Subject: Three-pole breaker for control boards, 8 A

We build control boards for pumps and conveyors. Each three-phase control circuit needs a miniature circuit breaker against overload and short circuit. We need 200,000 a year.

The supply is 415 V, 50 Hz, and can feed 25 kA into a short at the board. With the air in the board at 30 °C, the breaker has to carry 8.4 A without tripping and trip on a lasting 10.4 A. The electronics behind it are delicate, so it must trip at once somewhere between 16 and 24 A. A fault on one phase must open all three, even if someone is holding the handle on. Our fitters must be able to see whether it tripped or was switched off. It may lose 6 W at most at 8 A.

It goes on a 35 x 7.5 mm rail (EN 60715), takes three 17.5 mm modules, and shows through a 46 mm high cut-out to DIN 43880. There is 100 mm between the wiring ducts, and the door closes 80 mm in front of the rail. Keep it under 450 g. A fitter should be able to take it off with a screwdriver.

Each terminal takes a wire up to 16 mm² and a comb-bar pin, 4 or 5 mm wide, 1.5 thick and 12 long, together or alone. Our drivers are preset to 2.8 Nm. Live parts must be finger-safe (IP20), and the insulation must stand a 6 kV impulse.

Switching on should take no more than 25 N, and the handle must survive a 50 N shove.

The maker is a plastics moulder and strip stamper. Its mould shop can drive four side cores in a tool at most, and assembly is by hand.

The designer's answer:

**What the currents ask for**

There are two jobs. A slow release has to tell 8.4 A from 10.4 A, and a fast one has to act between 16 and 24 A. Each pole also has to put out an arc fed by 25 kA. Phase voltage is 415/√3 = 240 V, 339 V at its peak. For a 6 kV impulse I want 5.5 mm of air across open contacts.

The mechanical loads are 50 N on the handle and 2.8 Nm on a terminal screw. The shove also tips the breaker on its rail: 50 N × 70 mm / 34 mm is about 100 N on the lower lip.

**Three tubs side by side**

One housing for all three poles would save two walls. As a tub drawn sideways it would be about 51 mm deep, and 0.5° of draft would lean every wall over by 0.45 mm. Two half shells per pole would put a seam down the middle of each front, through the handle's window. I choose a deep case per pole with a flat cover: the draw is 16 mm, one moulding holds the pins, and parts are laid in by hand from one side. Walls are 1.5 mm, so 3 mm stands between poles and 14.5 mm is left inside each.

Case and cover are flame-retardant PA6-GF30. Seven 2 mm tubular rivets join the stack. Spigots on the covers lengthen the creepage path to them.

**Sensing 10 A and 16 A**

A hinged armature round a single conductor would see only 24 ampere-turns at 24 A. A 21-turn coil gives 336 at 16 A and 504 at 24 A. Between the two it has to start a 5.5 mm steel plunger against a preload of 0.049 N/mm × 4.5 mm = 0.22 N, and then pull it 4 mm in. The coil's price is heat: 0.69 m of 1.4 mm² copper is 8.6 mΩ, or 0.55 W at 8 A. A polyamide bobbin guides the plunger, which would cling to bare steel.

The slow release is a 6 x 1 mm bimetal, free over 34.7 mm and heated by its own current over 29 mm: at 1.1 µΩm that is 5.4 mΩ, or 0.34 W at 8 A. I estimate a tip movement of 1.05 mm at 8.4 A and 1.6 mm at 10.4 A. Its phosphor bronze carrier is separate from the terminal, so tightening a wire doesn't shift the setting. The carrier springs against an M2 screw, which is set under current and then plugged.

**Letting go under a held handle**

A rigid link from handle to contact would keep a held breaker closed. Here the foot of a 1.4 mm wire link sits in a slot in the lever, and a latch bars the slot. When the latch turns, the foot slips and the opening spring throws the lever open, wherever the handle is.

When on, crank and link stand about 20° past their straight line, so the springs hold the handle on. The lever turns 24°, the last 7° after the contacts meet, less about 2° of play. That loads the contact spring to 8.4 N/mm × 2.0 mm, which is 3.8 N at the contact (× 4.8/21.5). The open arm stands 5.9 mm from the fixed tip.

Tying the handles together isn't enough for a common trip, since a held bar holds all three. A 2 mm coupler therefore runs from latch to latch through the walls. It has 11° and 15° of free play against a latch release of 10°, so a pole frees itself first and its falling lever then trips the others. In the left pole the slipping foot also pushes a flag behind a window. Switching off by hand doesn't reach it.

**Splitting the arc**

A bare gap can't build 339 V. Steel plates divide the arc, and each gap takes about 30 V. Eleven plates with a horn and a runner make 12 gaps, or 360 V; ten plates would give 330 V, too little. Steatite cheeks confine the arc below the plates, and fibre supports hold the plates. Gas leaves through a baffled duct at the top rear.

**One screw for a wire and a pin**

In a shared opening, a round wire would hold the jaw off a 1.5 mm pin. So the wire goes before a copper tongue and the pin behind it. The M5 screw drives a plate onto the wire, and the reaction draws the steel cage forward onto the pin. The wire jaw opens 6.5 mm, which also admits a seven-strand 25 mm² conductor, 6.4 mm across. The screw head is trapped 4.3 mm below the face.

**Holding the rail**

A fixed hook takes the upper lip. A sprung latch in each pole takes the lower one: it rises until a wedge meets the lip's edge, with its nose 1.2 mm up behind the lip, and retracts to 3.2 mm below its top position. A rivet joins the three latches, so one screwdriver in any tab frees all: 3 × 0.92 N/mm × 6.2 mm = 17 N plus friction.

**Making 200,000 a year**

Volume pays for moulds and progressive tools. The case uses all four side cores: front, top, bottom and rear. Handle, tie bar and rail latches are PA6-GF30. Levers, latches, couplers and release rods are PBT-GF30, which hardly swells with damp. Clips, flag and bobbin are unfilled PA6, and the window is polycarbonate.

Contact arms, bimetals, splitter plates and fibre supports are blanked flat. Tongues, horns, runners, carriers, yokes and cages are bent from strip of one width, with inside radii from half a thickness in the cage to two in the carrier. Screws, cores and plungers are cold headed. Contact tips and cheeks are pressed and fired in one thickness. Pins (ISO 2338, 2 x 14), tubular rivets and calibration screws are bought.

**Putting it together**

Magnet, bimetal, terminals and plate stack are built first. The case lies open side up. Pins and one ceramic cheek go in, then rail latch, handle, lever, lower terminal and magnet, then chute, bimetal and upper terminal, then arm, springs, latch, second cheek and link. The cover snaps on. Each pole is calibrated and plugged. Three poles are stacked with their couplers and riveted; the tie bar, the rivets through handles and rail latches, the window and the clips follow.

**Check against the brief**

- Hold 8.4 A, trip at 10.4 A: to be tested. I estimate that the latch lets go at 1.1 to 1.6 mm, which nearly fills the bimetal's window, so every pole needs calibrating. There is no ambient compensation: 10 K moves the tip about 20.8 × 10⁻⁶ × 34.7² × 10 / 1 = 0.25 mm.
- Instant trip at 16 to 24 A: to be tested. I expect 20 to 22 A, and nearly 24 with a stiff latch, which would call for a softer plunger spring.
- 25 kA: to be tested. The first pole to clear can see up to 1.5 × 339 = 508 V against its chute's 360 V, so the three arcs must be worked out together before release, and plates added if they fall short. The bimetal carries the whole let-through current and may lose its setting; its heating has to be worked out too.
- All poles open with the handle held: provided for by slot and couplers; to be tested.
- Trip visible: to be tested, as only friction holds the flag out. If it slips, the flag needs a detent.
- 6 W: to be tested. Coils and bimetals take 2.7 W, and I allow 5 W in all.
- Rail: not shown for the widest. EN 60715 allows 35 + 0.3 mm, which fills the 35.3 mm recess, so the recess must grow by the moulding's tolerance. Three modules: met, 52.5 mm. Cut-out: met, with a 45 mm nose.
- Ducts: met, 89.5 mm over the tabs and 92.7 with the latches drawn. Door: met, 72 mm with the handle in mid-swing.
- Mass: met, 375 g.
- Wire and comb pin: met, with 5.1 mm of seven-strand 16 mm² in a 6.5 mm jaw, and a 5 x 1.5 mm pin, 12 long, in a slot 5.5 x 2.05 mm and 12.75 deep. 2.8 Nm: to be tested, at a clamping force near 2.8 kN.
- IP20: to be tested. The wire mouths narrow from 8.6 to 7 mm against a 12 mm test finger, but its tip tapers.
- 6 kV: to be tested; the open gap is 5.9 mm.
- 25 N to close: to be tested; I estimate 14 to 17 N. With high friction, a handle eased back to about 78 to 86° of its 90° can rest there with the contacts closed. That stays open: slicker joints must cure it.
- 50 N shove: not met if a contact has welded, otherwise to be tested. One toggle's tenon taking it all sees 50 × 5.05 / 18.5 = 14 MPa. The link is worked harder: if one pole's contacts have welded, it takes at least 50 × 12.25 / 4 = 153 N, and 153 × 4.1 / 0.269 = 2330 MPa in its leg. Spring-hard 304 wire breaks near 1800 MPa, so the link must be made thicker.
- Removal by screwdriver, four side cores, hand assembly: met.

design.py (build123d, millimetres) builds the pieces and their assembly, and ends with product, the parts list, where each made piece names the folder of its shop programs. Its other words: bodies: what moves as one, the first standing still; joins: how the copies of a body hold; joints: a tree, each at 0 in the pose drawn; stops: copies that meet at the end of a range; loops: pins that close a linkage; followers: pushed along until they touch; springs: their two ends; order: each copy with the way it comes from, and how far; show: about six seconds of the product at work; stands: false if it is held, hung or bolted down; mounted: what a wall, door or bench holds; limbs: a latch, tab or flap that bends as part of its piece; yearly: how many are made in a year; spec: the ratings, loads, sizes and flows of such a product; tools: tool points with their payload; harnesses: wires and cables with their ends, holds and runs, cut to length. Part 1 of 2:

FILE: design.py
"""Within a pole, x runs from its middle plane, y from the rail's face (the front is -y), z from the rail's centre line."""
from functools import cache
from math import acos, atan2, cos, degrees, dist, hypot, radians, sin, tan

from build123d import *


# Ratings
AMPS, VOLTS, KILOAMPS = 8, 415, 25
LEAD = "2 mm2 PTFE flex"

# Housing
POLES = 3
PITCH = 17.5
WALL = 1.5
SIDE = PITCH / 2
ROOM = SIDE - WALL  # half the width inside
DRAFT = 0.5
SHUT_OFF = 3  # lean of faces where the mould's halves shut on each other
MAIN_CORNERS, TERMINAL_CORNERS = (WALL / 2, 0.55), (0.45, 0.4)  # inside radii: wall to wall, wall to floor; the vent and the cages leave no more
RIM = 0.8  # the case laps the cover's edge
TOP = 43
BOTTOM = 46.5  # the rail latches' tabs
SHOULDER, FRONT, NOSE = -44, -60, 22.5  # DIN 43880: the nose, 45 high, begins 44 before the rail
BACK = 5.5
RAIL = 17.65  # EN 60715 rail 35 x 7.5: half the recess
LIP = 1.2  # slot for the rail's lip
HOOK = 15.7  # hook and catch reach in to here
LOW_RIB = ROOM - 1.5
HIGH_RIB = ROOM - 3
RIVETS = [(-40.3, 27.7), (-50, 15.5), (-55.8, 15.5), (-7, -7), (-6, -23.5), (-22, -27), (-40.3, -26.5)]
RIVET_D = 2
RIVET_SEAT = 0.7
RIVET_BOSS = 5.8
SPIGOT, SPIGOT_L = 3.8, 3.4  # lengthens the creepage path to a rivet
SNAPS, SNAP_W, SNAP_BARB, SNAP_TIP = (28, 37.5), 3.4, 1, 2.8  # hooks that hold the cover down behind the vent
PIN_D, PIN_L, PIN_END = 2, 14, 7.45
HUB, PIN_SEAT = 4, 4.95
HUB_END = PIN_SEAT - 0.15
WINDOW = (-5.1, 7.7, 0.1, 9.7)  # trip flag: x, z, x, z
PANE_Y, PANE_T, PANE_LEDGE = FRONT - 0.1, 1, 0.4
CLIP_W = 13
CLIP_Z = 39.8
REAR_CLIP = (9.4, 3)
REAR_CLIP_Y, REAR_CAP = -2.3, 0.6
CLIP_CATCH, REAR_CATCH = -39, 38.2  # faces of the case that the clips' barbs snap behind: y; z
BARB_ROOM = 0.3  # past the catch, whose draft takes up to 0.09 of it
CLIP_TONGUE = (-37.3, 40.45, 41.05)  # tip, underside, top
REAR_TONGUE = (-5.9, -1, -0.35)  # tip, front, back

# Handle
AXLE = (-59.5, 0)
OFF_TILT, SWING = 40, 90
DRUM = 5.4
CHEEK = 7
TOGGLE_W = 9.6
NECK = 5
TENON = 3.4
BAR = (7.3, 12)  # from the axle
BAR_T = 5.8
TIE_R = 9  # rivet through bar and toggles
TIE_D, TIE_END = 1.5, (POLES - 1) * SIDE + ROOM - 0.1

# Switch mechanism, drawn closed about its pivot
PIVOT = (-44, -12.5)
CRANK_R, CRANK_OFF = 4, 15  # when on, crank and link stand 20 degrees past their straight line
FOOT_R, FOOT_ON = 8.6, 184
SLOT_L, SLOT_SPARE, SLOT_A = 3.9, 0.3, 8
RELATCH = 0.35  # the link's foot backs off this far, so that the latch can fall in behind it
THROW = 24  # lever, open to closed
WIPE = 7  # of that, after the contacts have met; play takes about 2
BITE = 4  # degrees by which the latch's nose covers the link's foot
LEAN = 4  # of the nose's face: well inside its angle of friction, and eases the release
TRIP = 10  # latch, turned aside by striker and slipping link
LINK_D, LINK_BEND, LINK_X = 1.4, 2.1, -6.5
LINK_ENDS = (1.4, 4.8)  # in the toggle; through the lever to the flag
ARM_T = 1.5
ARM_HUMP = 1.9  # the striker reaches it only once the latch has let go
CONTACT = (21.5, 0.5)
LEVER_X, LATCH_X = (1.6, 3.4), (-2.6, -4.2)  # lever to the right of the arm, latch to the left
COUPLER_R, COUPLER_ON = 9, 129
COUPLER_D, COUPLER_L, COUPLER_X = 2, 15.7, -1
GATE_FLAT = (1.6, 0.3)  # long, deep: sinks the gate's vestige
COUPLER_FREE = (11, 15)  # lost motion to the right and left neighbour: a pole is unlatched and falling before it trips them, one after the other
FLAG_PIVOT = (-44.5, 0.8)
FLAG_SWING = 11
FLAG_X = (3.6, PIN_SEAT)
FLAG_HUB = -0.8
STUD_D, STUD_R = 1.4, 4  # studs that take the legs of a torsion spring
TORSION_WIRE, TORSION_R, TORSION_TURNS, TORSION_PITCH, TORSION_LEGS = 0.3, 2.4, 4, 0.35, (3.6, 5.2)
TORSION_FREE = 100  # preload, degrees
TOGGLE_STUD, LATCH_STUD = 150, 275
CASE_STUD = 4.3  # along the toggle spring's long leg
TOGGLE_SPRING_X, LATCH_SPRING_END = 5.3, -4.5
CONTACT_SEAT = (-7.3, -1.3, -4.8)  # from, to, height
OPENING_SEAT = (-1.3, -5.3)
OPENING_X, OPENING_END = 5.3, -36.5

# Magnet
MAGNET_Y = -31.5
YOKE = (-39.4, -3.6, -27.1, 14.2)  # outside: y, z, y, z
YOKE_T, YOKE_EYE = 1.2, 7.2
BOBBIN_D, BOBBIN_BORE, BOBBIN_TOP = 7.15, 5.95, 17.2
BOBBIN_FLANGE = (9.2, 0.9)  # across, thick
CORE_D, CORE_TOP, CORE_BORE, CORE_FLOOR = 5.5, 4, 3.6, -2
CORE_FLANGE, CORE_FIT = 7.2, 0.1
STROKE = 4
PLUNGER_L, SOCKET_D, SOCKET_L = 9.5, 1.94, 5
STRIKER_L, STRIKER_HEAD = 19.9, 5.4
COIL_D, COIL_EYE, COIL_TURNS = 13.1, 7.65, 21
COIL_WIRE = (1.7, 0.85)  # flat: wide, thick
COIL_START = (-4.6, 5.2, 15)  # end of the inner layer's lead-out, from the coil's axis

# Terminals
SCREW_Z = 35
SCREW_D, SCREW_PITCH, SCREW_L, HEAD_D, HEAD_H = 5, 0.8, 13.5, 8.6, 2.8
HEAD_STOP = -39.7  # keeps the head beyond a finger's reach
PIP_D, PIP_L, PIP_HEAD, PIP_BLANK = 2.4, 1.35, 3.2, 1.5  # the screw's end, riveted loosely into the pressure plate
TONGUE_Y, TONGUE_T, TONGUE_W = -14.6, 1.2, 7.4
TONGUE_END = 40.8
NOTCH = (2.9, 28.15, 30.4)  # from the middle, from, to: the terminal wall keys into it
WIRE_JAW, COMB_JAW = 6.5, 2.1  # openings before and behind the tongue; the closing cage's own wall shuts the comb's slot
SCREW_IN = 2.4  # from fully open
PLATE_W, PLATE_H, PLATE_T = 7.6, 8.6, 1.5
CAGE_W, CAGE_H, CAGE_T, CAGE_R, CAGE_LAP = 12, 9, 2, 1, 0.07
CAGE_FRONT, CAGE_BACK = TONGUE_T / 2 + WIRE_JAW + PLATE_T, TONGUE_T / 2 + COMB_JAW
COMB_Y = TONGUE_Y + CAGE_BACK - COMB_JAW / 2
UPPER_TONGUE = [(TONGUE_Y, TONGUE_END), (TONGUE_Y, 25.9), (-19, 25.9)]
LOWER_TONGUE = [(TONGUE_Y, -TONGUE_END), (TONGUE_Y, -23.4), (-25, -23.4)]

# Overload release
BIMETAL_T, BIMETAL_W, BIMETAL_ENDS = 1, 6, (-42, -4.7)
BIMETAL_ROOT = -7.3  # brazed behind this line only
BIMETAL_Z = 22.4
BIMETAL_BEND = 2.7  # degrees at 10.4 A, where it must have tripped; 1.8 at 8.4 A, where it must hold
CARRIER_T, CARRIER_W, CARRIER_R = 0.8, 12, 1.6
SHELF = BIMETAL_Z + BIMETAL_T + CARRIER_T / 2
CARRIER = [(-4.7, 35.6), (-1.6, 35.6), (-1.6, 26.2), (-4.2, SHELF), (-10, SHELF)]
CARRIER_FREE = 2  # degrees: it springs up against the calibration screw, and so follows it both ways
ADJUSTER_Y, ADJUSTER_D, ADJUSTER_L = -7.6, 2, 8
ADJUSTER_Z = SHELF + CARRIER_T / 2 + ADJUSTER_L
PLUG_D, PLUG_L, PLUG_Z = 2.3, 3, TOP - 2
ROD_Y = (-41, -39.55)
ROD_EAR, ROD_TRAVEL = 17.6, 4.5
ROD_TOE = (-4.6, -1.6, -7.95)  # left, right, underside

# Contacts and arc chute
HORN_T, HORN_W = 1, 8
TIP_Y, TIP_Z = PIVOT[0] + CONTACT[0], PIVOT[1] + CONTACT[1]
LEG_Y = MAGNET_Y + COIL_D / 2 - COIL_WIRE[1] - HORN_T / 2
FIXED_CONTACT = [(LEG_Y, -4.5), (LEG_Y, TIP_Z + 1.5), (-18, TIP_Z + 1.5), (-24.1, 0.5), (-24.1, 16)]
RUNNER = [(-3.1, 16), (-3.1, 1), (-11.3, -5), (-14.8, -22.3), (-24, -22.3)]
SPLITTERS, SPLITTER_PITCH, SPLITTER_T, SPLITTER_H = 11, 1.7, 0.8, 16
CHUTE = (-13.6, 9.5)
SUPPORT_X, SUPPORT_T, SUPPORT_L = 5.7, 1, 19.8
TAB_Z, TAB_H, TAB_END, TAB_BLANK = 4, 3, ROOM - 0.1, ROOM
ANVIL, ANVIL_D = (-22.55, -7.9), 4.2  # post that backs the fixed contact
CHEEK_PEG = (-13.5, -1.5)

# Rail latch
CATCH_TRAVEL = 3.2
CATCH_POCKET = (1.2, -40.5, 4.3, -24.5)
CATCH_POST = -33.5
CATCH_SPRING_X = -1.5
CATCH_TIE, CATCH_TIE_D = (3.3, -20), 2.5

# Coil springs: wire, outside diameter, active coils, preload in mm
OPENING_COIL = (0.45, 3.2, 11, 4)
CONTACT_COIL = (0.55, 3.1, 6.5, 1.6)
PLUNGER_COIL = (0.2, 3.2, 12, 4.5)
CATCH_COIL = (0.35, 2.8, 11, 3)
FLAG_COIL = (0.3, 3.2, 5, 1.35)  # presses the flag against the case, so that it stays where it is left

CUT = Mode.SUBTRACT


def polar(r, angle, about=(0, 0)):
    return about[0] + r * cos(radians(angle)), about[1] + r * sin(radians(angle))


def turned(point, angle, to=(0, 0)):
    return polar(hypot(point[0], point[1]), degrees(atan2(point[1], point[0])) + angle, to)


def box(y0, z0, y1, z1, r=0):
    return [(y0, z0, r), (y1, z0, r), (y1, z1, r), (y0, z1, r)]


def flipped(points, way):
    return [(p[0], way * p[1], *p[2:]) for p in points]


def pad(points, start, end, draft=0, mode=Mode.ADD, plane=Plane.YZ):
    """Feature: an outline of corners (y, z) or (y, z, radius), extruded from start to end."""
    base = Plane(plane.offset(start).origin, z_dir=plane.z_dir * (end - start))
    with BuildSketch(plane.offset(start)) as sketch:
        Polygon(*[p[:2] for p in points], align=None)
        for u, v, r in (p for p in points if len(p) > 2 and p[2]):
            fillet(sketch.vertices().sort_by_distance((u, v, 0))[0], r)
    prism = extrude(sketch.sketch, abs(end - start), base.z_dir, mode=Mode.PRIVATE).solid()
    add(prism.draft(prism.faces().filter_by(base, reverse=True), base, draft) if draft else prism, mode=mode)


def boss(at, d, start, end, draft=0, mode=Mode.ADD, plane=Plane.YZ):
    """Feature: a round boss or hole."""
    high, base = abs(end - start), (Align.CENTER, Align.CENTER, Align.MIN)
    with Locations(Plane(plane.from_local_coords((*at, start)), z_dir=plane.z_dir * (end - start))):
        if draft:
            Cone(d / 2, d / 2 - high * tan(radians(draft)), high, align=base, mode=mode)
        else:
            Cylinder(d / 2, high, align=base, mode=mode)


def press_seat(at, d, start, end):
    """Feature: a hexagonal hole whose flats crush under a round pin, so that the hub doesn't split."""
    pad([polar((d - 0.04) / 2 / cos(radians(30)), angle, at) for angle in range(0, 360, 60)], start, end, mode=CUT)


def strip(path, thickness, width, radius, plane=Plane.YZ):
    """Feature: a strip bent along its middle line, with that radius inside the bends."""
    with BuildSketch(plane) as sketch:
        with BuildLine():
            FilletPolyline(*path, radius=radius + thickness / 2)
        trace(line_width=thickness)
    extrude(sketch.sketch, width / 2, plane.z_dir, both=True)


BIMETAL = box(-BIMETAL_W / 2, BIMETAL_ENDS[0], BIMETAL_W / 2, BIMETAL_ENDS[1], 0.5)
CRANK = polar(CRANK_R, CRANK_OFF, AXLE)
FOOT = polar(FOOT_R, FOOT_ON - THROW, PIVOT)
LINK_L = dist(CRANK, FOOT)
COUPLER = polar(COUPLER_R, COUPLER_ON)
OPENING_CUP = [(0, 2.5), (-1.5, 1), (-1.5, -2.5), (1.5, -2.5), (1.5, -1.7), (0, -1.7), (0, 1.7), (1.5, 1.7), (1.5, 2.5)]
OPENING_FROM = turned(OPENING_SEAT, -THROW, PIVOT)
CONTACT_FROM = turned(CONTACT_SEAT[::2], -THROW, PIVOT)
CONTACT_TO = turned(CONTACT_SEAT[1:], WIPE - THROW, PIVOT)
LEG_LEAD = degrees(acos((TORSION_R + TORSION_WIRE / 2 + STUD_D / 2) / STUD_R))
TORSION_ANGLE = 360 * TORSION_TURNS + 180 - 2 * LEG_LEAD
TORSION_L = TORSION_PITCH * TORSION_ANGLE / 360
LATCH_SPRING_X = LATCH_SPRING_END - TORSION_L
CATCH_Y = (CATCH_POCKET[0] + CATCH_POCKET[2]) / 2
PLUNGER_Z = CORE_TOP + STROKE
STRIKER_TIP = PLUNGER_Z + SOCKET_L - STRIKER_L
PLATE_Y = TONGUE_Y - CAGE_FRONT + SCREW_IN
SCREW_Y = PLATE_Y - SCREW_L


def face(inset):
    """Top, front and bottom of a pole."""
    top, shoulder, nose, front = TOP - inset, SHOULDER + inset, NOSE - inset, FRONT + inset
    return [(0, top), (shoulder, top, 2.5 - inset), (shoulder, nose), (front, nose, 1.3 - inset), (front, -CHEEK), (front + 0.5, -15.5), (front + 2, -nose, 1.1 - inset),
            (shoulder, -nose), (shoulder, -top, 1.1 - inset), (-2.5, -top)]


FOOT_OF_CASE = [(BACK, -29), (LIP, -25.5), (LIP, -RAIL), (0, -RAIL), (0, RAIL), (LIP, RAIL), (LIP, HOOK + 0.4), (2.4, HOOK), (BACK, 20.5), (BACK, 41), (0, 41)]
CASE_OUTLINE = [*face(0)[:-1], (BACK, -TOP), *FOOT_OF_CASE]
COVER_OUTLINE = [*face(RIM + 0.05), (-2.4, -TOP), (LIP, -TOP), *FOOT_OF_CASE[2:]]
MAIN_ROOM = [
    (-58.5, 21), (-42.5, 21), (-42.5, 28.3), (-5.5, 28.3),  # nose and bimetal room
    (-5.5, 32), (-2.12, 32), (-2.12, 35.08, 1.6), (-5.5, 35.08),  # ledge that the bimetal's carrier hangs on
    (-5.5, 41.5), (-2.5, 41.5), (-2.5, REAR_CATCH), (-0.7, REAR_CATCH), (-0.7, 30.5), (-1.08, 30), (-1.08, 28.5), (-0.7, 28), (-0.7, 24.8),  # the rear clip's catch; the carrier's back rest
    (-3.9, 22), (-12, 22), (-24.8, 20.6), (-24.8, 16.2), (-23.7, 16.2), (-23.7, 19.5), (-12, 20.8), (-3.4, 20.8),  # hood over the arc chute, down to the horn
    (0.5, 24.2), (0.5, 32.1), (1.6, 32.1), (1.6, 33.4), (0.5, 33.4), (0.5, 42), (3, 42), (3, 35.2), (4.2, 34.4), (4.2, 31.1), (3, 30.3), (3, 25.7), (4, 24.9), (4, 21), (2.8, 19.15),  # baffled vent to the top
    (-1.5, 19.15), (-1.5, -41.5), (-4.4, -41.5), (-4.4, -39.5), (-8.2, -39.5), (-8.2, -28.3), (-42.5, -28.3), (-42.5, -21), (-56.8, -21), (-58, -15.3), (-58.5, -CHEEK)]
TERMINAL_ROOM = [(HEAD_STOP, 30.5), (-37, 30.5), (-36.5, 30.25), (-9.7, 30.25), (-9.7, 39.75), (-36.7, 39.75), (-36.7, 41.9), (CLIP_CATCH, 41.9), (CLIP_CATCH, 41.2), (-42.5, 41.2), (-42.5, 39.7), (HEAD_STOP, 39.7)]
LATCH_BAY = box(0, -45, 7, -RAIL + 0.5)
# Ribs on floor and cover alike, and how near they come to the middle plane
RIBS = [(box(-3.55, 2, -2, 17.6), LOW_RIB),  # behind the arc chute
        (box(-24.65, 2, -23.65, 16), LOW_RIB),  # before it
        (box(-23.3, 17.6, -4.8, 18.6), LOW_RIB),  # over it
        (box(0.6, 39.5, 2.9, 40.8), LOW_RIB),  # narrows the vent's mouth away from the next pole's
        (box(-38.1, -2.3, -36.4, 12.9, 0.7), LOW_RIB),  # inside the yoke
        (box(-41.1, -2, -39.5, ROD_EAR - ROD_TRAVEL), LOW_RIB),  # before the yoke; guides and stops the rod
        (box(-42.3, 3, -41.1, 16), HIGH_RIB),  # before the rod
        (box(-2.8, 26.5, -1.2, 30.5), CARRIER_W / 2 + 0.05),  # beside the bimetal's carrier
        *[(box(-35, z - 0.5, -9.75, z + 0.5), CAGE_W / 2 + 0.15) for z in (-38, -32, 32, 38)]]  # cage rails


def inner_face(side):
    """Features that floor (1) and cover (-1) share."""
    for outline, reach in RIBS:
        pad(outline, side * ROOM, side * reach)
    for at in AXLE, PIVOT, FLAG_PIVOT:
        boss(at, HUB, side * ROOM, side * PIN_SEAT)
        if side > 0:
            press_seat(at, PIN_D, PIN_SEAT, PIN_END)
        else:  # with room for the longest pin
            boss(at, PIN_D + 0.05, -PIN_SEAT, PIN_END - PIN_L - 0.6, mode=CUT)
        boss(at, PIN_D + 0.8, side * PIN_SEAT, side * (PIN_SEAT + 0.6), 40, CUT)
    boss(CHEEK_PEG, 2.4, side * ROOM, side * (HIGH_RIB + 0.2))
    for at in RIVETS:
        boss(at, RIVET_D + 0.15, -SIDE, SIDE, mode=CUT)
        boss(at, 4.8, side * SIDE, side * (SIDE - RIVET_SEAT), mode=CUT)


def coupler_slot(about, first, last, width, start, end, mode=CUT):
    """Feature: an arc of the coupler's path, in degrees from where it stands when on"""
    with BuildSketch(Plane.YZ.offset(start)) as sketch:
        with BuildLine():
            arc = CenterArc(about, COUPLER_R, COUPLER_ON + first, last - first)
        SlotArc(arc, width)
    extrude(sketch.sketch, end - start, (1, 0, 0), mode=mode)


@cache
def case_body():
    with BuildPart() as body:
        boss(AXLE, 2 * CHEEK, -TOGGLE_W / 2 - 0.2, SIDE, DRAFT)
        chamfer(body.edges().sort_by(Axis.X)[-1], 0.5)
        pad(CASE_OUTLINE, -ROOM, SIDE, DRAFT)
    return body.part


def room(outline, corner, floor):
    """A hollow of the case, rounded where its walls meet each other and the floor."""
    with BuildPart() as hollow:
        pad(outline, -ROOM, ROOM, DRAFT)
        fillet([edge for edge in hollow.edges().filter_by_position(Axis.X, -1, 1) if not edge.is_interior], corner)
        fillet(hollow.faces().sort_by(Axis.X)[-1].edges(), floor)
    return hollow.part


@cache
def case_rooms():
    with BuildPart() as rooms:
        add([room(MAIN_ROOM, *MAIN_CORNERS), *[room(flipped(TERMINAL_ROOM, way), *TERMINAL_CORNERS) for way in (1, -1)]])
        pad(LATCH_BAY, -ROOM, ROOM, DRAFT)
    return rooms.part


@cache
def top_openings(way, clips):
    """Mouths of one twin terminal: a comb pin 4 or 5 x 1.5 x 12 behind the tongue, a 25 mm2 wire before it."""
    plane = Plane.XY.offset(way * TOP)
    with BuildPart() as mouths:
        for half, deep in ([(2.9, TONGUE_Y + 0.5), (4.3, -12.7), (4.3, -5.9, 0.5)], TOP - PLUG_Z), ([(4.3, -24.5, 3.5), (4.3, -17.4, 1.5), (2, TONGUE_Y - 0.4)], 1.2):
            pad(half + [(-p[0], *p[1:]) for p in half[::-1]], way, -way * deep, 2, plane=plane)
        # Their throats keep a finger out
        pad(box(-2.75, TONGUE_Y + 0.65, 2.75, TONGUE_Y + CAGE_BACK), 0, -way * 3.5, plane=plane)
        boss((0, TONGUE_Y - 4.05), 7, 0, -way * 3.5, plane=plane)
        pad(box(-2.2, -30.5, 2.2, -23, 1), way, -way * 1, plane=plane)
        pad(box(-ROOM, -35.4, SIDE, -34.4), way, -way * 0.5, plane=plane)
        if way > 0:  # the calibration screw's shaft, plugged after setting
            boss((0, ADJUSTER_Y), PLUG_D, PLUG_Z + 0.1, ADJUSTER_Z + 0.3, DRAFT, plane=Plane.XY)
            boss((0, ADJUSTER_Y), ADJUSTER_D - 0.3, TOP, 28, plane=Plane.XY)
        if clips and way > 0:
            x, y = REAR_CLIP[0] / 2 + 0.05, REAR_CLIP[1] / 2 + 0.05
            pad(box(-x, REAR_CLIP_Y - y, x, REAR_CLIP_Y + y), 1, -REAR_CAP, plane=plane)
            pad(box(-2.6, REAR_CLIP_Y - y, 2.6, REAR_CLIP_Y - 0.3), 1, -2.5, plane=plane)
    return mouths.part


@cache
def front_openings(clips):
    with BuildPart() as holes:
        for way in 1, -1:
            boss((0, way * SCREW_Z), 8.3, -SHOULDER + 1, -HEAD_STOP - 0.5, 7, plane=Plane.XZ)
            if clips:
                seat = [(-45, CLIP_Z), (-43.3, CLIP_Z), (-43.3, 42.1), (-41.2, 42.1), (-41.2, 44), (-45, 44)]
                pad(flipped(seat, way), -CLIP_W / 2 - 0.1, CLIP_W / 2 + 0.1)
                pad(flipped(box(-44, CLIP_Z, -42, 41.1), way), -2.6, 2.6)
        if not clips:
            pad(box(*WINDOW), -FRONT, -FRONT - 2, plane=Plane.XZ)
            pad(pane(0.05), -FRONT + 1, -PANE_Y - PANE_T, plane=Plane.XZ)
    return holes.part


@cache
def rear_openings():
    with BuildPart() as seats:  # for the cover's hooks
        for z in SNAPS:
            pad([(-ROOM, 4.45), (SNAP_BARB - 0.05, 4.45), (SNAP_BARB - 0.05, 3.95), (SNAP_TIP + 0.2, 3.95), (SNAP_TIP + 0.2, BACK + 1), (-ROOM, BACK + 1)],
                z - SNAP_W / 2 - 0.1, z + SNAP_W / 2 + 0.1, plane=Plane.XY)
    return seats.part


@cache
def plain_case():
    with BuildPart() as case:
        add(case_body())
        add(case_rooms(), mode=CUT)
        pad(face(0) + face(RIM)[::-1], -ROOM, -SIDE)
        # Handle window: its edges stop the toggle
        cheek = TOGGLE_W / 2 + 0.2
        boss(AXLE, 2 * DRUM + 0.6, -ROOM, cheek, DRAFT, CUT)
        boss(AXLE, 9.6, cheek, ROOM, mode=CUT)
        edge = [(0, NECK / 2 + 0.02), (-16, NECK / 2 + 0.02)]
        pad([turned(p, OFF_TILT - SWING, AXLE) for p in edge] + [turned(p, OFF_TILT, AXLE) for p in flipped(edge, -1)[::-1]], -ROOM, cheek, mode=CUT)
        pad(box(-68, -CHEEK - 0.05, AXLE[0] + 0.05, CHEEK + 0.05), -ROOM, -cheek, mode=CUT)
        pad(box(-68, -CHEEK - 0.05, -53, CHEEK + 0.05), -SIDE, -ROOM, mode=CUT)
        boss(polar(6, 180, AXLE), 1, cheek, SIDE, mode=CUT)  # for a sealing wire
        for way in 1, -1:  # each tongue is held in a slot and, at its end, in a groove
            pad(flipped(box(TONGUE_Y - 0.76, 27, TONGUE_Y + 0.76, 31), way), -ROOM, NOTCH[0] + 0.1, DRAFT, CUT)
            pad(flipped(box(TONGUE_Y - 0.76, 39, TONGUE_Y + 0.76, TONGUE_END + 0.15), way), -ROOM, TONGUE_W / 2 + 0.15, DRAFT, CUT)
        y, z = RIVETS[1]
        pad(box(FRONT + 1, z - 2.5, y, z + 2.5), ROOM, -ROOM, DRAFT)  # ties the two nose bosses to the front
        for at in RIVETS:
            boss(at, RIVET_BOSS, ROOM, -ROOM, DRAFT)
            boss(at, SPIGOT + 0.1, -ROOM, -ROOM + SPIGOT_L + 0.1, mode=CUT)
            boss(at, RIVET_D + 0.45, -ROOM, SIDE, DRAFT, CUT)
        for lump in box(-42.7, 31.5, -41, 38.5), box(-42.7, -38.5, -41, -31.5), box(-8.4, 30, -6.8, 39.5):  # cored out beside the screws' shafts
            pad(lump, SIDE, 5.2, DRAFT, CUT)
            pad(lump, -ROOM, -5.2, DRAFT, CUT)
        # Stops and spring seats
        boss(turned((TORSION_R + TORSION_WIRE / 2 + STUD_D / 2, CASE_STUD), TOGGLE_STUD + 180 - LEG_LEAD, AXLE), STUD_D + 0.1, ROOM, cheek + 0.5, 10)  # its taper lifts the toggle spring's leg off its parking stud
        pad([turned(p, -THROW / 2, OPENING_FROM) for p in box(-4, -1.7, -1.5, 1)], ROOM, HIGH_RIB)
        boss(ANVIL, ANVIL_D, ROOM, -ROOM + 0.1, DRAFT)
        y, z = OPENING_END, OPENING_FROM[1]
        pad([(y - 2, z + 1.8), (y, z + 1.8), (y, z - 1.8), (y - 2, z - 1.8), (y - 2, z - 2.9), (y + 1.3, z - 2.9), (y + 1.3, z + 2.9), (y - 2, z + 2.9)], ROOM, HIGH_RIB)
        pad(box(MAGNET_Y - 2.5, PLUNGER_Z + PLUNGER_L - 0.03, MAGNET_Y + 2.5, PLUNGER_Z + PLUNGER_L + 1.5), ROOM, 0, DRAFT)
        pad(box(-2.5, 2, -1, 17.6), ROOM, LOW_RIB)
        # The rail latch's post: its bevelled tip slips under the spring and loads it
        y0, z0, y1, z1 = CATCH_POCKET
        pad(box(y0 + 0.1, z0, y1 - 0.1, z1 - CATCH_TRAVEL), ROOM, CATCH_SPRING_X + 1.6, DRAFT)
        pad(box(y0 + 0.1, z0, y1 - 0.1, CATCH_POST), ROOM, -6, DRAFT)
        pad([(-2.7, CATCH_POST), (-6.2, CATCH_POST), (-6.2, CATCH_POST - 3.5)], -y0, -y1, mode=CUT, plane=Plane.XZ)
        inner_face(1)
        add(rear_openings(), mode=CUT)
    return case.part


def make_case(clips=True, coupled=True):
    with BuildPart() as case:
        add(plain_case())
        add([front_openings(clips), top_openings(1, clips), top_openings(-1, clips)], mode=CUT)
        if coupled:
            coupler_slot(PIVOT, -THROW - TRIP, 2, COUPLER_D + 0.6, ROOM, SIDE)
    return case.part


def make_flag_case():
    return make_case(clips=False)


def make_end_case():
    return make_case(coupled=False)


@cache
def hook_windows():
    with BuildPart() as windows:  # under the barbs of the cover's hooks
        for z in SNAPS:
            pad(box(3.3, z - SNAP_W / 2 - 0.1, BACK, z + SNAP_W / 2 + 0.1), -SIDE, SNAP_BARB, SHUT_OFF)
        pad([(-SIDE, 4.6), (SNAP_BARB, 4.5), (SNAP_BARB, BACK + 1), (-SIDE, BACK + 1)], 0, TOP, mode=CUT, plane=Plane.XY)
    return windows.part


@cache
def plain_cover():
    with BuildPart() as cover:
        boss(AXLE, 2 * CHEEK, -SIDE, -TOGGLE_W / 2 - 0.22)
        chamfer(cover.edges().sort_by(Axis.X)[0], 0.5)
        boss(AXLE, 9.8, -ROOM, 0, mode=CUT)
        pad(box(AXLE[0], -8, -48, 8), -ROOM, 0, mode=CUT)
        pad(COVER_OUTLINE, -SIDE, -ROOM)
        boss(polar(6, 180, AXLE), 1, -SIDE, 0, mode=CUT)  # for a sealing wire
        for at in RIVETS:
            boss(at, SPIGOT, -ROOM, -ROOM + SPIGOT_L)
        for way in 1, -1:  # plugs over the tongues
            pad(flipped(box(TONGUE_Y - 0.65, 28.3, TONGUE_Y + 0.65, 30.2), way), -ROOM, -NOTCH[0] - 0.1)
        pad(box(-2.55, -8, -1.55, 19.1), -ROOM, -ROOM + 4.5, DRAFT)  # laps the seam between arc runner and rail
        for z in SNAPS:
            pad(box(3.95, z - SNAP_W / 2, BACK, z + SNAP_W / 2), -ROOM, SNAP_TIP, DRAFT)
            pad([(SNAP_BARB + 0.2, 3.95), (SNAP_TIP, 3.95), (SNAP_TIP, 4.7)], z - SNAP_W, z + SNAP_W, mode=CUT, plane=Plane.XY)
            for way in 1, -1:  # the hook narrows toward its barb
                edge = z + way * SNAP_W / 2
                pad([(-ROOM, edge), (SIDE, edge), polar(PITCH, -way * SHUT_OFF, (-ROOM, edge))], 0, -BACK - 1, mode=CUT, plane=Plane.XZ)
        add(hook_windows(), mode=CUT)
        inner_face(-1)
    return cover.part


def make_cover():
    with BuildPart() as cover:
        add(plain_cover())
        coupler_slot(PIVOT, -THROW - TRIP, 2, COUPLER_D + 0.6, -ROOM, -SIDE)
    return cover.part


def make_end_cover():
    with BuildPart() as cover:
        add(plain_cover())
        with BuildSketch(Plane.YZ.offset(-SIDE)):  # outlines of the blanks for accessories and of the label fields
            for at in (-50, 3.5), (-39, -8):
                with Locations(at):
                    Circle(5.9)
                    Circle(5.4, mode=CUT)
            for at, wide, high in ((-47.3, -16.3), 6, 6.5), ((-31.6, -27.5), 7, 12):
                with Locations(at):
                    Rectangle(wide, high)
                    Rectangle(wide - 1, high - 1, mode=CUT)
            for at, wide, high in ((-37.6, 13), 0.5, 26), ((-52.4, -14), 0.5, 14.5), ((-16.5, 40.6), 31, 0.8), ((-15.5, -40.8), 17, 0.6), ((-0.4, 32), 0.5, 14):
                with Locations(at):
                    Rectangle(wide, high)
            with Locations((-25.7, -0.5), (-22, -16.3), (-28, -15.7), (-15.5, -7.7)):
                Circle(1.2)
        extrude(amount=0.3, mode=CUT)
        with BuildSketch(Plane.YZ.offset(-SIDE)):  # recesses that accessories key into
            with Locations((-40.3, -7.3)):
                SlotOverall(5, 1.8, rotation=55)
            with Locations((1.8, 19.7)):
                Circle(0.8)
            for at, wide, high in (((-47.3, -21), 5.5, 1.4), ((-45.6, -16.3), 1.6, 5.5), ((-11.5, -25), 3.5, 8), ((-5.2, -35), 2.5, 10), ((-39, -41), 2.5, 4),
                                   ((-29, -41), 2.5, 4), ((-24.5, -41.5), 1, 3), ((2.9, SNAPS[1]), 3.2, 5.5), ((2.9, SNAPS[0]), 3.2, 7)):
                with Locations(at):
                    Rectangle(wide, high)
        extrude(amount=0.6, mode=CUT)
        boss(AXLE, 3.6, -SIDE, -SIDE + 0.8, mode=CUT)
    return cover.part


def make_clip():
    (tip, low, high), barb = CLIP_TONGUE, CLIP_CATCH + BARB_ROOM
    with BuildPart() as clip:
        for end in CLIP_W / 2, -CLIP_W / 2:
            pad([(SHOULDER, CLIP_Z), (-43.3, CLIP_Z), (-43.3, 42.1), (-41.25, 42.1), (-41.25, TOP), (SHOULDER, TOP, 0.8)], 0, end, DRAFT)
        for side in 1, -1:  # stepped corners
            pad(box(-45, CLIP_Z, -43, CLIP_Z + 1), side * (CLIP_W / 2 - 0.6), side * CLIP_W / 2, mode=CUT)
        pad([(-43.5, low), (tip, low), (tip, high), (barb + 0.25, 41.7), (barb, 41.7), (barb, high), (-43.5, high)], -2.5, 2.5)  # snap tongue
    return clip.part


def make_rear_clip():
    (tip, front, back), barb = REAR_TONGUE, REAR_CATCH - BARB_ROOM - (TOP - REAR_CAP)
    with BuildPart() as clip:
        for end in REAR_CLIP[0] / 2, -REAR_CLIP[0] / 2:
            pad(box(-REAR_CLIP[1] / 2, 0, REAR_CLIP[1] / 2, REAR_CAP), 0, end)
        pad([(front, 0), (front, tip), (back, tip), (0.25, barb - 0.25), (0.25, barb), (back, barb), (back, 0)], -2.5, 2.5)  # snap tongue
    return clip.part


def pane(play=0):
    x0, z0, x1, z1 = WINDOW
    lap = PANE_LEDGE + play
    return box(x0 - lap, z0 - lap, x1 + lap, z1 + lap)


def make_window():
    with BuildPart() as window:
        pad(pane(), -PANE_Y, -PANE_Y - PANE_T, plane=Plane.XZ)
    return window.part


def make_rivet(d=RIVET_D, half=POLES * SIDE - RIVET_SEAT):
    with BuildPart() as rivet:  # DIN 7340, as set
        boss((0, 0), d, -half, half)
        for end in 1, -1:
            boss((0, 0), 1.6 * d, end * half, end * (half + 0.3))
        boss((0, 0), 0.7 * d, -half - 1, half + 1, mode=CUT)
    return rivet.part


def make_pin():
    with BuildPart() as pin:  # ISO 2338
        Cylinder(PIN_D / 2, PIN_L, align=(Align.CENTER, Align.CENTER, Align.MIN))
        chamfer(pin.edges().filter_by(GeomType.CIRCLE), 0.2)
    return pin.part


def make_toggle():
    """Its handle toward -y."""
    left, right, floor, t = -TOGGLE_W / 2, TOGGLE_W / 2, TOGGLE_W / 2 - 1.3, TENON / 2
    crank = polar(CRANK_R, CRANK_OFF - OFF_TILT)
    half = [(-3, NECK / 2), (-7.2, NECK / 2), (-7.2, t), (-10.8, t, 0.5)]
    with BuildPart() as toggle:
        boss((0, 0), 2 * DRUM, left, right, DRAFT)
        pad(half + flipped(half, -1)[::-1], left, right, DRAFT)
        # Cored out round hub and crank
        boss((0, 0), 2 * DRUM - 2.4, left, floor, DRAFT, CUT)
        pad(box(-6, -1.2, -3, 1.2), left, floor, DRAFT, CUT)
        boss((0, 0), HUB, floor, -HUB_END, DRAFT)
        pad([turned(p, CRANK_OFF - OFF_TILT) for p in box(1, -1.6, 4.8, 1.6)], floor, left, DRAFT)
        for stud in TOGGLE_STUD, TOGGLE_STUD + 177:  # the spring is wound up between them before the toggle goes in
            boss(polar(STUD_R, stud - OFF_TILT), STUD_D, right, ROOM - 0.1)
        boss((0, 0), PIN_D + 0.1, -SIDE, SIDE, mode=CUT)
        boss(crank, LINK_D + 0.1, -SIDE, LINK_ENDS[0] + 0.5, mode=CUT)
        boss((-TIE_R, 0), TIE_D + 0.25, right, left, DRAFT, CUT)
    return toggle.part


def make_tie_bar():
    half, t, toggles = POLES * SIDE - 0.5, TENON / 2 + 0.08, (POLES - 1) * SIDE + TOGGLE_W / 2 + 0.15
    floor = 10.85
    with BuildPart() as bar:
        pad(box(-half, -BAR_T / 2, half, BAR_T / 2), BAR[0], BAR[1], 1, plane=Plane.XZ)
        chamfer(bar.edges().group_by(Axis.Y)[0].sort_by(SortBy.LENGTH)[:2], 1)
        chamfer(bar.edges().group_by(Axis.Y)[0].sort_by(SortBy.LENGTH)[-2:], 0.4)
        pad(box(-10, -BAR_T / 2 + 0.5, 10, BAR_T / 2 - 0.5), BAR[1], BAR[1] + 0.25, plane=Plane.XZ)  # finger pad
        for x in -PITCH, PITCH:
            for way in 1, -1:
                pad(box(x - 1.6, way * 0.9, x + 1.6, way * 1.8), BAR[1] - 0.25, BAR[1], mode=CUT, plane=Plane.XZ)
        for x0, x1 in (-half - 1, -TIE_END), (-toggles, toggles), (TIE_END, half + 1):  # channel, with two webs for the rivet
            pad(box(x0, -t, x1, t), BAR[0], floor, DRAFT, CUT, Plane.XZ)
        fillet(bar.edges().filter_by_position(Axis.Y, -floor - 0.01, -floor + 0.01).sort_by(SortBy.LENGTH)[-2:], 0.55)  # between the webs
        boss((-TIE_R, 0), TIE_D + 0.1, -half, half, mode=CUT)
    return bar.part


def make_link():
    with BuildPart() as link:
        with BuildLine() as wire:
            FilletPolyline((LINK_ENDS[0], 0), (LINK_X, 0), (LINK_X, LINK_L), (LINK_ENDS[1], LINK_L), radius=LINK_BEND)
        with BuildSketch(Plane.YZ.offset(LINK_ENDS[0])):
            Circle(LINK_D / 2)
        sweep(path=wire.line)
    return link.part


def make_lever():
    near, far = LEVER_X
    left = LATCH_X[0] + 0.2
    y0, _, z = CONTACT_SEAT
    front, stud = [(-10.8, 1.7, 1.5), (-10.8, -3.4, 1), (-8.5, -7.4, 0.5)], polar(STUD_R, LATCH_STUD + 180)
    with BuildPart() as lever:
        pad([*front, (0.3, -7.4), (0.3, -2.8), (6.7, 0), (6.7, 3.2, 0.5), (0, 3.2, 3)], near, far)
        boss((0, 0), HUB, ARM_T / 2 + 0.15, HUB_END)
        # Block with the link's slot and the contact spring's seat, and a barrier between the two
        pad([*front, (y0 + 1.3, -7.4), (y0 + 1.3, z - 1.65), (y0, z - 1.65), (y0, z + 1.65), (-2.4, z + 1.65), (-2.4, -2.5), (-3, -1.5), (-3, 1.7)], near, left, DRAFT)
        pad(box(-10.4, z + 1.7, -2.8, -1.9), left, -6, DRAFT)
        boss(turned((5.1, 0.9), WIPE), 2.4, near, -ARM_T / 2)  # stops the arm
        pad([turned(p, THROW / 2, OPENING_SEAT) for p in OPENING_CUP], near, far + 3, DRAFT)
        boss(stud, 2.2, near, far)
        boss(stud, 2.2, near, left, DRAFT)
        boss(stud, STUD_D, left, LATCH_SPRING_X, DRAFT)  # stops the latch, and takes its spring
        boss((0, 0), PIN_D + 0.1, -SIDE, SIDE, mode=CUT)
        with BuildSketch(Plane.YZ):
            with Locations(polar((SLOT_L - SLOT_SPARE) / 2, SLOT_A, polar(FOOT_R, FOOT_ON))):
                SlotCenterToCenter(SLOT_L + SLOT_SPARE, LINK_D + 0.15, rotation=SLOT_A)
        extrude(amount=SIDE, both=True, mode=CUT)
    return lever.part


def make_latch():
    """Its nose is nearly an arc about the pivot, so the link's thrust doesn't turn it. One hump takes the release rod, the other the striker."""
    near, far = LATCH_X
    r, corner = FOOT_R - LINK_D / 2 - RELATCH, FOOT_ON + BITE
    nose = [(*polar(r * (1 + tan(radians(LEAN)) * radians(back - BITE)) + bulge, corner - back), fillet_r) for back, bulge, fillet_r in ((0, 0, 0), (7, 0.06, r - 0.8), (14, 0, 0))]
    heel = [turned((along, -STUD_D / 2), LATCH_STUD + 180) for along in (2.9, 4.4)]
    right, left = COUPLER_FREE
    with BuildPart() as latch:
        pad([(-2.2, -0.4), (-4.4, 0), *nose, (-6, 3), (-6.6, 5.2), (-3.6, 7.5), (-2.2, 3.9), (-1.4, 2.6), *heel, (1.2, 4.2), (2.6, 2.4), (6, 2.9), (13, 2.6), (13, 1, 0.8), (8, 0.2), (2, -2), (1.4, -5, 0.8), (-0.7, -5, 0.8), (-1, -2)], near, far)
        boss((7.2, 3.42), 2, near, far)
        for end in far, -ARM_T / 2 - 0.35:
            boss((MAGNET_Y - PIVOT[0], 2.5), 2.4, near, end)
        boss((0, 0), HUB, -ARM_T / 2 - 0.15, -HUB_END)
        coupler_slot((0, 0), -right, left, COUPLER_D + 2, near, far - 1, Mode.ADD)
        coupler_slot((0, 0), -right, left, COUPLER_D + 0.4, near, far - 1)
        boss(COUPLER, 3.8, near, LEVER_X[1], DRAFT)
        press_seat(COUPLER, COUPLER_D, COUPLER_X, SIDE)
        boss(polar(STUD_R, LATCH_STUD), STUD_D, far, LATCH_SPRING_X - 0.7)
        boss((0, 0), PIN_D + 0.1, -SIDE, SIDE, mode=CUT)
    return latch.part


def make_coupler():
    with BuildPart() as coupler:
        boss((0, 0), COUPLER_D, 0, COUPLER_L)
        chamfer(coupler.edges().filter_by(GeomType.CIRCLE), 0.3)
        with Locations((COUPLER_L / 2, COUPLER_D / 2, 0)):  # midway, so that it goes in either way round
            Box(GATE_FLAT[0], 2 * GATE_FLAT[1], COUPLER_D, mode=CUT)
    return coupler.part


def arm_outline():
    """The striker knocks it open by the hump."""
    y, z = CONTACT
    _, tail, seat = CONTACT_SEAT
    return [(-2.6, 2.6, 2), (2.6, 2.6, 2), (2.6, -0.3, 0.8), (8.5, -0.3, 0.8), (10.2, ARM_HUMP, 0.8), (12.2, ARM_HUMP, 0.8), (13.5, -0.3, 0.8), (y - 4, -0.3, 2), (y - 2, z, 2), (y + 1.2, z, 1.2), (y + 1.8, -2.2, 0.7), (4, -3.4, 1.5), (1.5, -7, 0.7), (tail, -7, 0.4),
            (tail, seat - 0.7), (tail - 1.6, seat - 0.65, 0.4), (tail - 1.6, seat + 0.65, 0.4), (tail, seat + 0.7), (tail, -2.8), (-2.6, -1.5, 1)]


def make_contact_arm():
    with BuildPart() as arm:
        pad(arm_outline(), -ARM_T / 2, ARM_T / 2)
        boss((0, 0), PIN_D + 0.12, -SIDE, SIDE, mode=CUT)
    return arm.part


def make_flag():
    """Out, about its pivot. Only the link's foot, slipping in a trip, reaches the finger; on closing, the coupler wedges the arm back."""
    with BuildPart() as flag:
        pad([(-13.8, 9.1), (-13.8, 6.7), (-12.4, 6.7), (-3.4, 0.6), (-5.8, -4.7), (-7.3, -7.5), (-7.4, -9.1), (-3.35, -10.5), (-3.35, -13.9), (-2.3, -13.8),
             (-2.1, -12.1), (-1.6, -9.9), (-5.9, -8), (-5.1, -7), (-4.2, -6), (-2.7, -3.5), (-1, -1.4), (1, 1.7), (-12, 9.1)], *FLAG_X)
        pad(box(-13.8, 6.7, -12.7, 9.1), FLAG_X[0], WINDOW[0] - 0.4, DRAFT)
        boss((0, 0), HUB, *FLAG_X)
        boss((0, 0), HUB, FLAG_X[0], FLAG_HUB, DRAFT)
        boss((0, 0), PIN_D + 0.1, -SIDE, SIDE, mode=CUT)
    return flag.part


def make_release_rod():
    """Hangs on the bimetal's tip; its toe stands just over the latch."""
    (left, right, toe), top = ROD_TOE, 24.7
    with BuildPart() as rod:
        pad([(-7, top), (-7, ROD_EAR), (-5.6, ROD_EAR), (-5.6, 0), (left, -3), (left, toe), (right, toe), (right, -1), (5.6, 2), (5.6, ROD_EAR), (7, ROD_EAR), (7, top)], -ROD_Y[0], -ROD_Y[1], plane=Plane.XZ)
        pad(box(left, toe, right, -5), -ROD_Y[1], -ROD_Y[1] - 4, DRAFT, plane=Plane.XZ)
        pad(box(-BIMETAL_W / 2 - 0.2, BIMETAL_Z, BIMETAL_W / 2 + 0.2, BIMETAL_Z + BIMETAL_T + 0.2), 38, 43, mode=CUT, plane=Plane.XZ)
    return rod.part


def make_torsion_spring():
    """Coils along x from 0; the first leg leaves them at +y."""
    r, d = TORSION_R, TORSION_WIRE
    with BuildPart() as spring:
        boss((0, 0), 2 * r + d, -d / 2, TORSION_L + d / 2)
        boss((0, 0), 2 * r - d, -1, TORSION_L + 1, mode=CUT)
        for x, angle, way, leg in zip((0, TORSION_L), (0, TORSION_ANGLE), (-1, 1), TORSION_LEGS):
            boss((0, 0), d - 0.01, 0, leg, plane=Plane((x, *polar(r, angle)), z_dir=(0, *polar(way, angle + 90))))
    return spring.part


def coil_spring(coil, length):
    with BuildPart() as spring:
        with BuildSketch():
            Circle(coil[1] / 2)
            Circle(coil[1] / 2 - coil[0], mode=CUT)
        extrude(amount=length)
    return spring.part


def make_opening_spring():
    return coil_spring(OPENING_COIL, OPENING_END - OPENING_FROM[0])


def make_contact_spring():
    return coil_spring(CONTACT_COIL, dist(CONTACT_FROM, CONTACT_TO))


def make_plunger_spring():
    return coil_spring(PLUNGER_COIL, PLUNGER_Z - CORE_FLOOR)


def make_catch_spring():
    return coil_spring(CATCH_COIL, CATCH_POCKET[3] - CATCH_POST)


def make_flag_spring():
    return coil_spring(FLAG_COIL, FLAG_HUB + PIN_SEAT)


def make_rail_latch():
    """Catch for an EN 60715 rail: a flat behind the lip, then a wedge that the spring drives against its edge.
    A screwdriver in any tab draws it down, and a stiff rivet takes the others along."""
    side = ROOM - 0.1
    y0, z0, y1, z1 = CATCH_POCKET
    with BuildPart() as latch:
        for way in 1, -1:
            pad([(0.1, -17.9), (1.05, -16.8), (1.1, -HOOK), (1.8, -HOOK), (BACK, -18.8), (BACK, -TOP), (0.1, -TOP)], 0, way * side, DRAFT)
            pad([(BACK, -TOP + 1), (BACK, -BOTTOM), (2, -BOTTOM), (2, 1.4 - BOTTOM), (4.2, 1.4 - BOTTOM), (4.2, -TOP + 1)], 0, way * 4, DRAFT)
        pad(box(*CATCH_POCKET), side, CATCH_SPRING_X - 1.5, DRAFT, CUT)
        pad(box(y0, z0, y1, CATCH_POST + CATCH_TRAVEL + 0.3), side, -6.2, DRAFT, CUT)
        boss(CATCH_TIE, CATCH_TIE_D + 0.3, side, -side, mode=CUT)
    return latch.part


def yoke_path():
    y0, z0, y1, z1 = YOKE
    t = YOKE_T / 2
    return [(y1, z0 + t), (y0 + t, z0 + t), (y0 + t, z1 - t), (y1, z1 - t)]


def make_yoke():
    with BuildPart() as yoke:
        strip(yoke_path(), YOKE_T, 2 * ROOM - 0.2, 0.8)
        boss((0, MAGNET_Y), CORE_D, -5, 0, mode=CUT, plane=Plane.XY)
        boss((0, MAGNET_Y), YOKE_EYE, 10, 15, mode=CUT, plane=Plane.XY)
    return yoke.part


def make_core():
    with BuildPart() as core:
        boss((0, 0), CORE_FLANGE, YOKE[1] - 1, YOKE[1], plane=Plane.XY)
        boss((0, 0), CORE_D + CORE_FIT, YOKE[1], YOKE[1] + YOKE_T, plane=Plane.XY)  # knurled
        boss((0, 0), CORE_D, YOKE[1], CORE_TOP, plane=Plane.XY)
        boss((0, 0), CORE_BORE, CORE_FLOOR, CORE_TOP, mode=CUT, plane=Plane.XY)
        boss((0, 0), PIN_D + 0.3, -10, CORE_TOP, mode=CUT, plane=Plane.XY)
    return core.part


def make_plunger():
    with BuildPart() as plunger:
        Cylinder(CORE_D / 2, PLUNGER_L, align=(Align.CENTER, Align.CENTER, Align.MIN))
        fillet(plunger.edges().filter_by(GeomType.CIRCLE), 0.3)
        boss((0, 0), SOCKET_D, 0, SOCKET_L, mode=CUT, plane=Plane.XY)
    return plunger.part


def make_striker():
    with BuildPart() as striker:  # an insulator, as it knocks the live arm open; pressed to the floor of the plunger's socket
        boss((0, 0), STRIKER_HEAD, 0, 1.5, plane=Plane.XY)
        boss((0, 0), PIN_D, 0, STRIKER_L, plane=Plane.XY)
        chamfer(striker.edges().sort_by(Axis.Z)[-1], 0.3)
    return striker.part


def make_bobbin():
    """Runs through the yoke's eye and guides the plunger, which would cling to bare steel. The plunger's stop keeps it in."""
    flange, thick = BOBBIN_FLANGE
    with BuildPart() as bobbin:
        boss((0, 0), flange, BOBBIN_TOP - thick, BOBBIN_TOP, plane=Plane.XY)
        boss((0, 0), BOBBIN_D, BOBBIN_TOP - thick, YOKE[1] + YOKE_T, DRAFT, plane=Plane.XY)
        boss((0, 0), BOBBIN_BORE, BOBBIN_TOP, YOKE[1] + YOKE_T, DRAFT, CUT, Plane.XY)
    return bobbin.part


def make_coil():
    """Three layers of seven turns. The inner layer starts at the top, and the outer one ends at the bottom."""
    low, high = YOKE[1] + YOKE_T + 0.2, YOKE[3] - YOKE_T - 0.95
    (x, y, z), (wide, thick) = COIL_START, COIL_WIRE
    with BuildPart() as coil:
        boss((0, 0), COIL_D, low, high, plane=Plane.XY)
        boss((0, 0), COIL_EYE, low, high, mode=CUT, plane=Plane.XY)
        pad([(1, high), (y + thick / 2, high, 1), (y + thick / 2, z), (y - thick / 2, z), (y - thick / 2, high + thick), (1, high + thick)], x - wide / 2, x + wide / 2)
        pad(box(-wide / 2, COIL_D / 2 - thick, wide / 2, COIL_D / 2), low + wide, -7, plane=Plane.XY)
    return coil.part


def make_fixed_contact():
    with BuildPart() as contact:  # from the coil's tail round the tip to the arc horn
        strip(FIXED_CONTACT, HORN_T, HORN_W, HORN_T)
    return contact.part


def make_contact_tip():
    with BuildPart() as tip:
        Box(4, 3, 1, align=(Align.CENTER, Align.CENTER, Align.MIN))
    return tip.part


def make_arc_runner():
    with BuildPart() as runner:
        strip(RUNNER, HORN_T, HORN_W, HORN_T)
    return runner.part


def tongue(path, way):
    x, z0, z1 = NOTCH
    with BuildPart() as part:
        strip(path, TONGUE_T, TONGUE_W, TONGUE_T)
        for side in 1, -1:
            pad(flipped(box(TONGUE_Y - 1, z0, TONGUE_Y + 1, z1), way), side * x, side * SIDE, mode=CUT)
    return part.part


def make_upper_tongue():
    return tongue(UPPER_TONGUE, 1)


def make_lower_tongue():
    return tongue(LOWER_TONGUE, -1)


def make_bimetal():
    with BuildPart() as bimetal:
        pad(BIMETAL, 0, BIMETAL_T, plane=Plane.XY)
    return bimetal.part


def make_bimetal_carrier():
    with BuildPart() as carrier:  # hangs on a ledge of the case; only a lead joins it to the terminal
        strip(CARRIER, CARRIER_T, CARRIER_W, CARRIER_R)
    return carrier.part


def make_calibration_screw():
    with BuildPart() as screw:
        Cylinder(ADJUSTER_D / 2, ADJUSTER_L, align=(Align.CENTER, Align.CENTER, Align.MAX))
        chamfer(screw.edges().sort_by(Axis.Z)[0], 0.25)
        with BuildSketch():
            RegularPolygon(0.45, 6, major_radius=False)
        extrude(amount=-1.5, mode=CUT)
    return screw.part


def make_calibration_plug():
    with BuildPart() as plug:
        Cylinder(PLUG_D / 2 + 0.02, PLUG_L, align=(Align.CENTER, Align.CENTER, Align.MAX))
        chamfer(plug.edges().sort_by(Axis.Z)[0], 0.3)
    return plug.part


def cage_path():
    x, front, back = CAGE_W / 2 - CAGE_T / 2, -CAGE_FRONT - CAGE_T / 2, CAGE_BACK + CAGE_T / 2
    return [(1.7 - x, front), (x, front), (x, back), (-x, back), (-x, front - CAGE_T - CAGE_LAP), (x, front - CAGE_T - CAGE_LAP)]


def make_cage():
    with BuildPart() as cage:  # the screw is tapped through both lapped ends
        strip(cage_path(), CAGE_T, CAGE_H, CAGE_R, Plane.XY)
        boss((0, 0), SCREW_D, 0, 15, mode=CUT, plane=Plane.XZ)
    return cage.part


RECESS = [turned(p, a) for a in range(0, 360, 90) for p in ((2.3, -0.5), (2.3, 0.5), (0.9, 0.5), (0.5, 0.9))]  # size 2 cross recess
RECESS_DEPTH = 2.2

def make_terminal_screw(riveted=True):
    r, pip, flare = SCREW_D / 2, PIP_D / 2, (PIP_HEAD - PIP_D) / 2
    end = -SCREW_L - (PIP_L if riveted else PIP_BLANK)
    tip = [(pip + flare, end), (pip, end + flare)] if riveted else [(pip, end)]
    with BuildPart() as screw:
        with BuildSketch(Plane.XZ):
            Polygon((0, end), *tip, (pip, -SCREW_L), (r - 0.4, -SCREW_L), (r, 0.4 - SCREW_L), (r, 0), (HEAD_D / 2, 0), (HEAD_D / 2, HEAD_H), (0, HEAD_H), align=None)
        revolve(axis=Axis.Z)
        fillet(screw.edges().filter_by(GeomType.CIRCLE).sort_by(Axis.Z)[-1], 1)
        pad(RECESS, HEAD_H, HEAD_H - RECESS_DEPTH, mode=CUT, plane=Plane.XY)
    return screw.part


PLATE = box(-PLATE_W / 2, -PLATE_H / 2, PLATE_W / 2, PLATE_H / 2, 0.8)
PLATE_HOLE, PLATE_SINK = PIP_D + 0.2, PIP_HEAD + 0.6


def make_pressure_plate():
    with BuildPart() as plate:  # fills the cage's width, and doesn't turn with the screw
        pad(PLATE, 0, PLATE_T, plane=Plane.XY)
        with Locations((0, 0, PLATE_T)):
            CounterSinkHole(PLATE_HOLE / 2, PLATE_SINK / 2, counter_sink_angle=90)
    return plate.part


def splitter_outline(tab_end):
    x, z = SUPPORT_X, SPLITTER_H / 2
    tabs = [p for at in (-TAB_Z, TAB_Z) for p in ((x, at - TAB_H / 2), (tab_end, at - TAB_H / 2), (tab_end, at + TAB_H / 2), (x, at + TAB_H / 2))]
    half = [(0.8, 0, 0.6), (0.8, -3), (3.7, -z, 0.4), (x, -z, 0.4), *tabs, (x, z, 0.4)]
    return half + [(-p[0], *p[1:]) for p in half[::-1]]


def make_splitter_plate(staked=True):
    with BuildPart() as plate:
        pad(splitter_outline(TAB_END if staked else TAB_BLANK), -SPLITTER_T / 2, SPLITTER_T / 2, plane=Plane.XZ)
        if staked:  # the tabs' ends are spread over the supports
            with BuildSketch(Plane.XZ):
                with GridLocations(TAB_END + SUPPORT_X + SUPPORT_T, 2 * TAB_Z, 2, 2):
                    Rectangle(TAB_END - SUPPORT_X - SUPPORT_T, TAB_H + 0.8)
            extrude(amount=SPLITTER_T / 2, both=True)
    return plate.part


SUPPORT_SLOTS = GridLocations(SPLITTER_PITCH, 2 * TAB_Z, SPLITTERS, 2).locations
SUPPORT_SLOT = (SPLITTER_T + 0.05, TAB_H + 0.1)


def make_plate_support():
    with BuildPart() as support:
        with BuildSketch(Plane.YZ):
            Rectangle(SUPPORT_L, SPLITTER_H)
            with Locations(SUPPORT_SLOTS):
                Rectangle(*SUPPORT_SLOT, mode=CUT)
        extrude(amount=SUPPORT_T / 2, both=True)
    return support.part


def make_arc_cheek():
    with BuildPart() as cheek:
        pad([(-5, 1.3, 0.4), (-26.5, 1.3, 0.4), (-26.5, -4.2), (-29, -6, 1), (-29, -22.5, 1), (-13, -22.5, 1), (-10.5, -4, 1)], -1.5, 1.5)
        boss(CHEEK_PEG, 2.7, -2, 2, mode=CUT)
        boss(ANVIL, ANVIL_D + 0.3, -2, 2, mode=CUT)
    return cheek.part


POLE_X = [PITCH * (i - (POLES - 1) / 2) for i in range(POLES)]
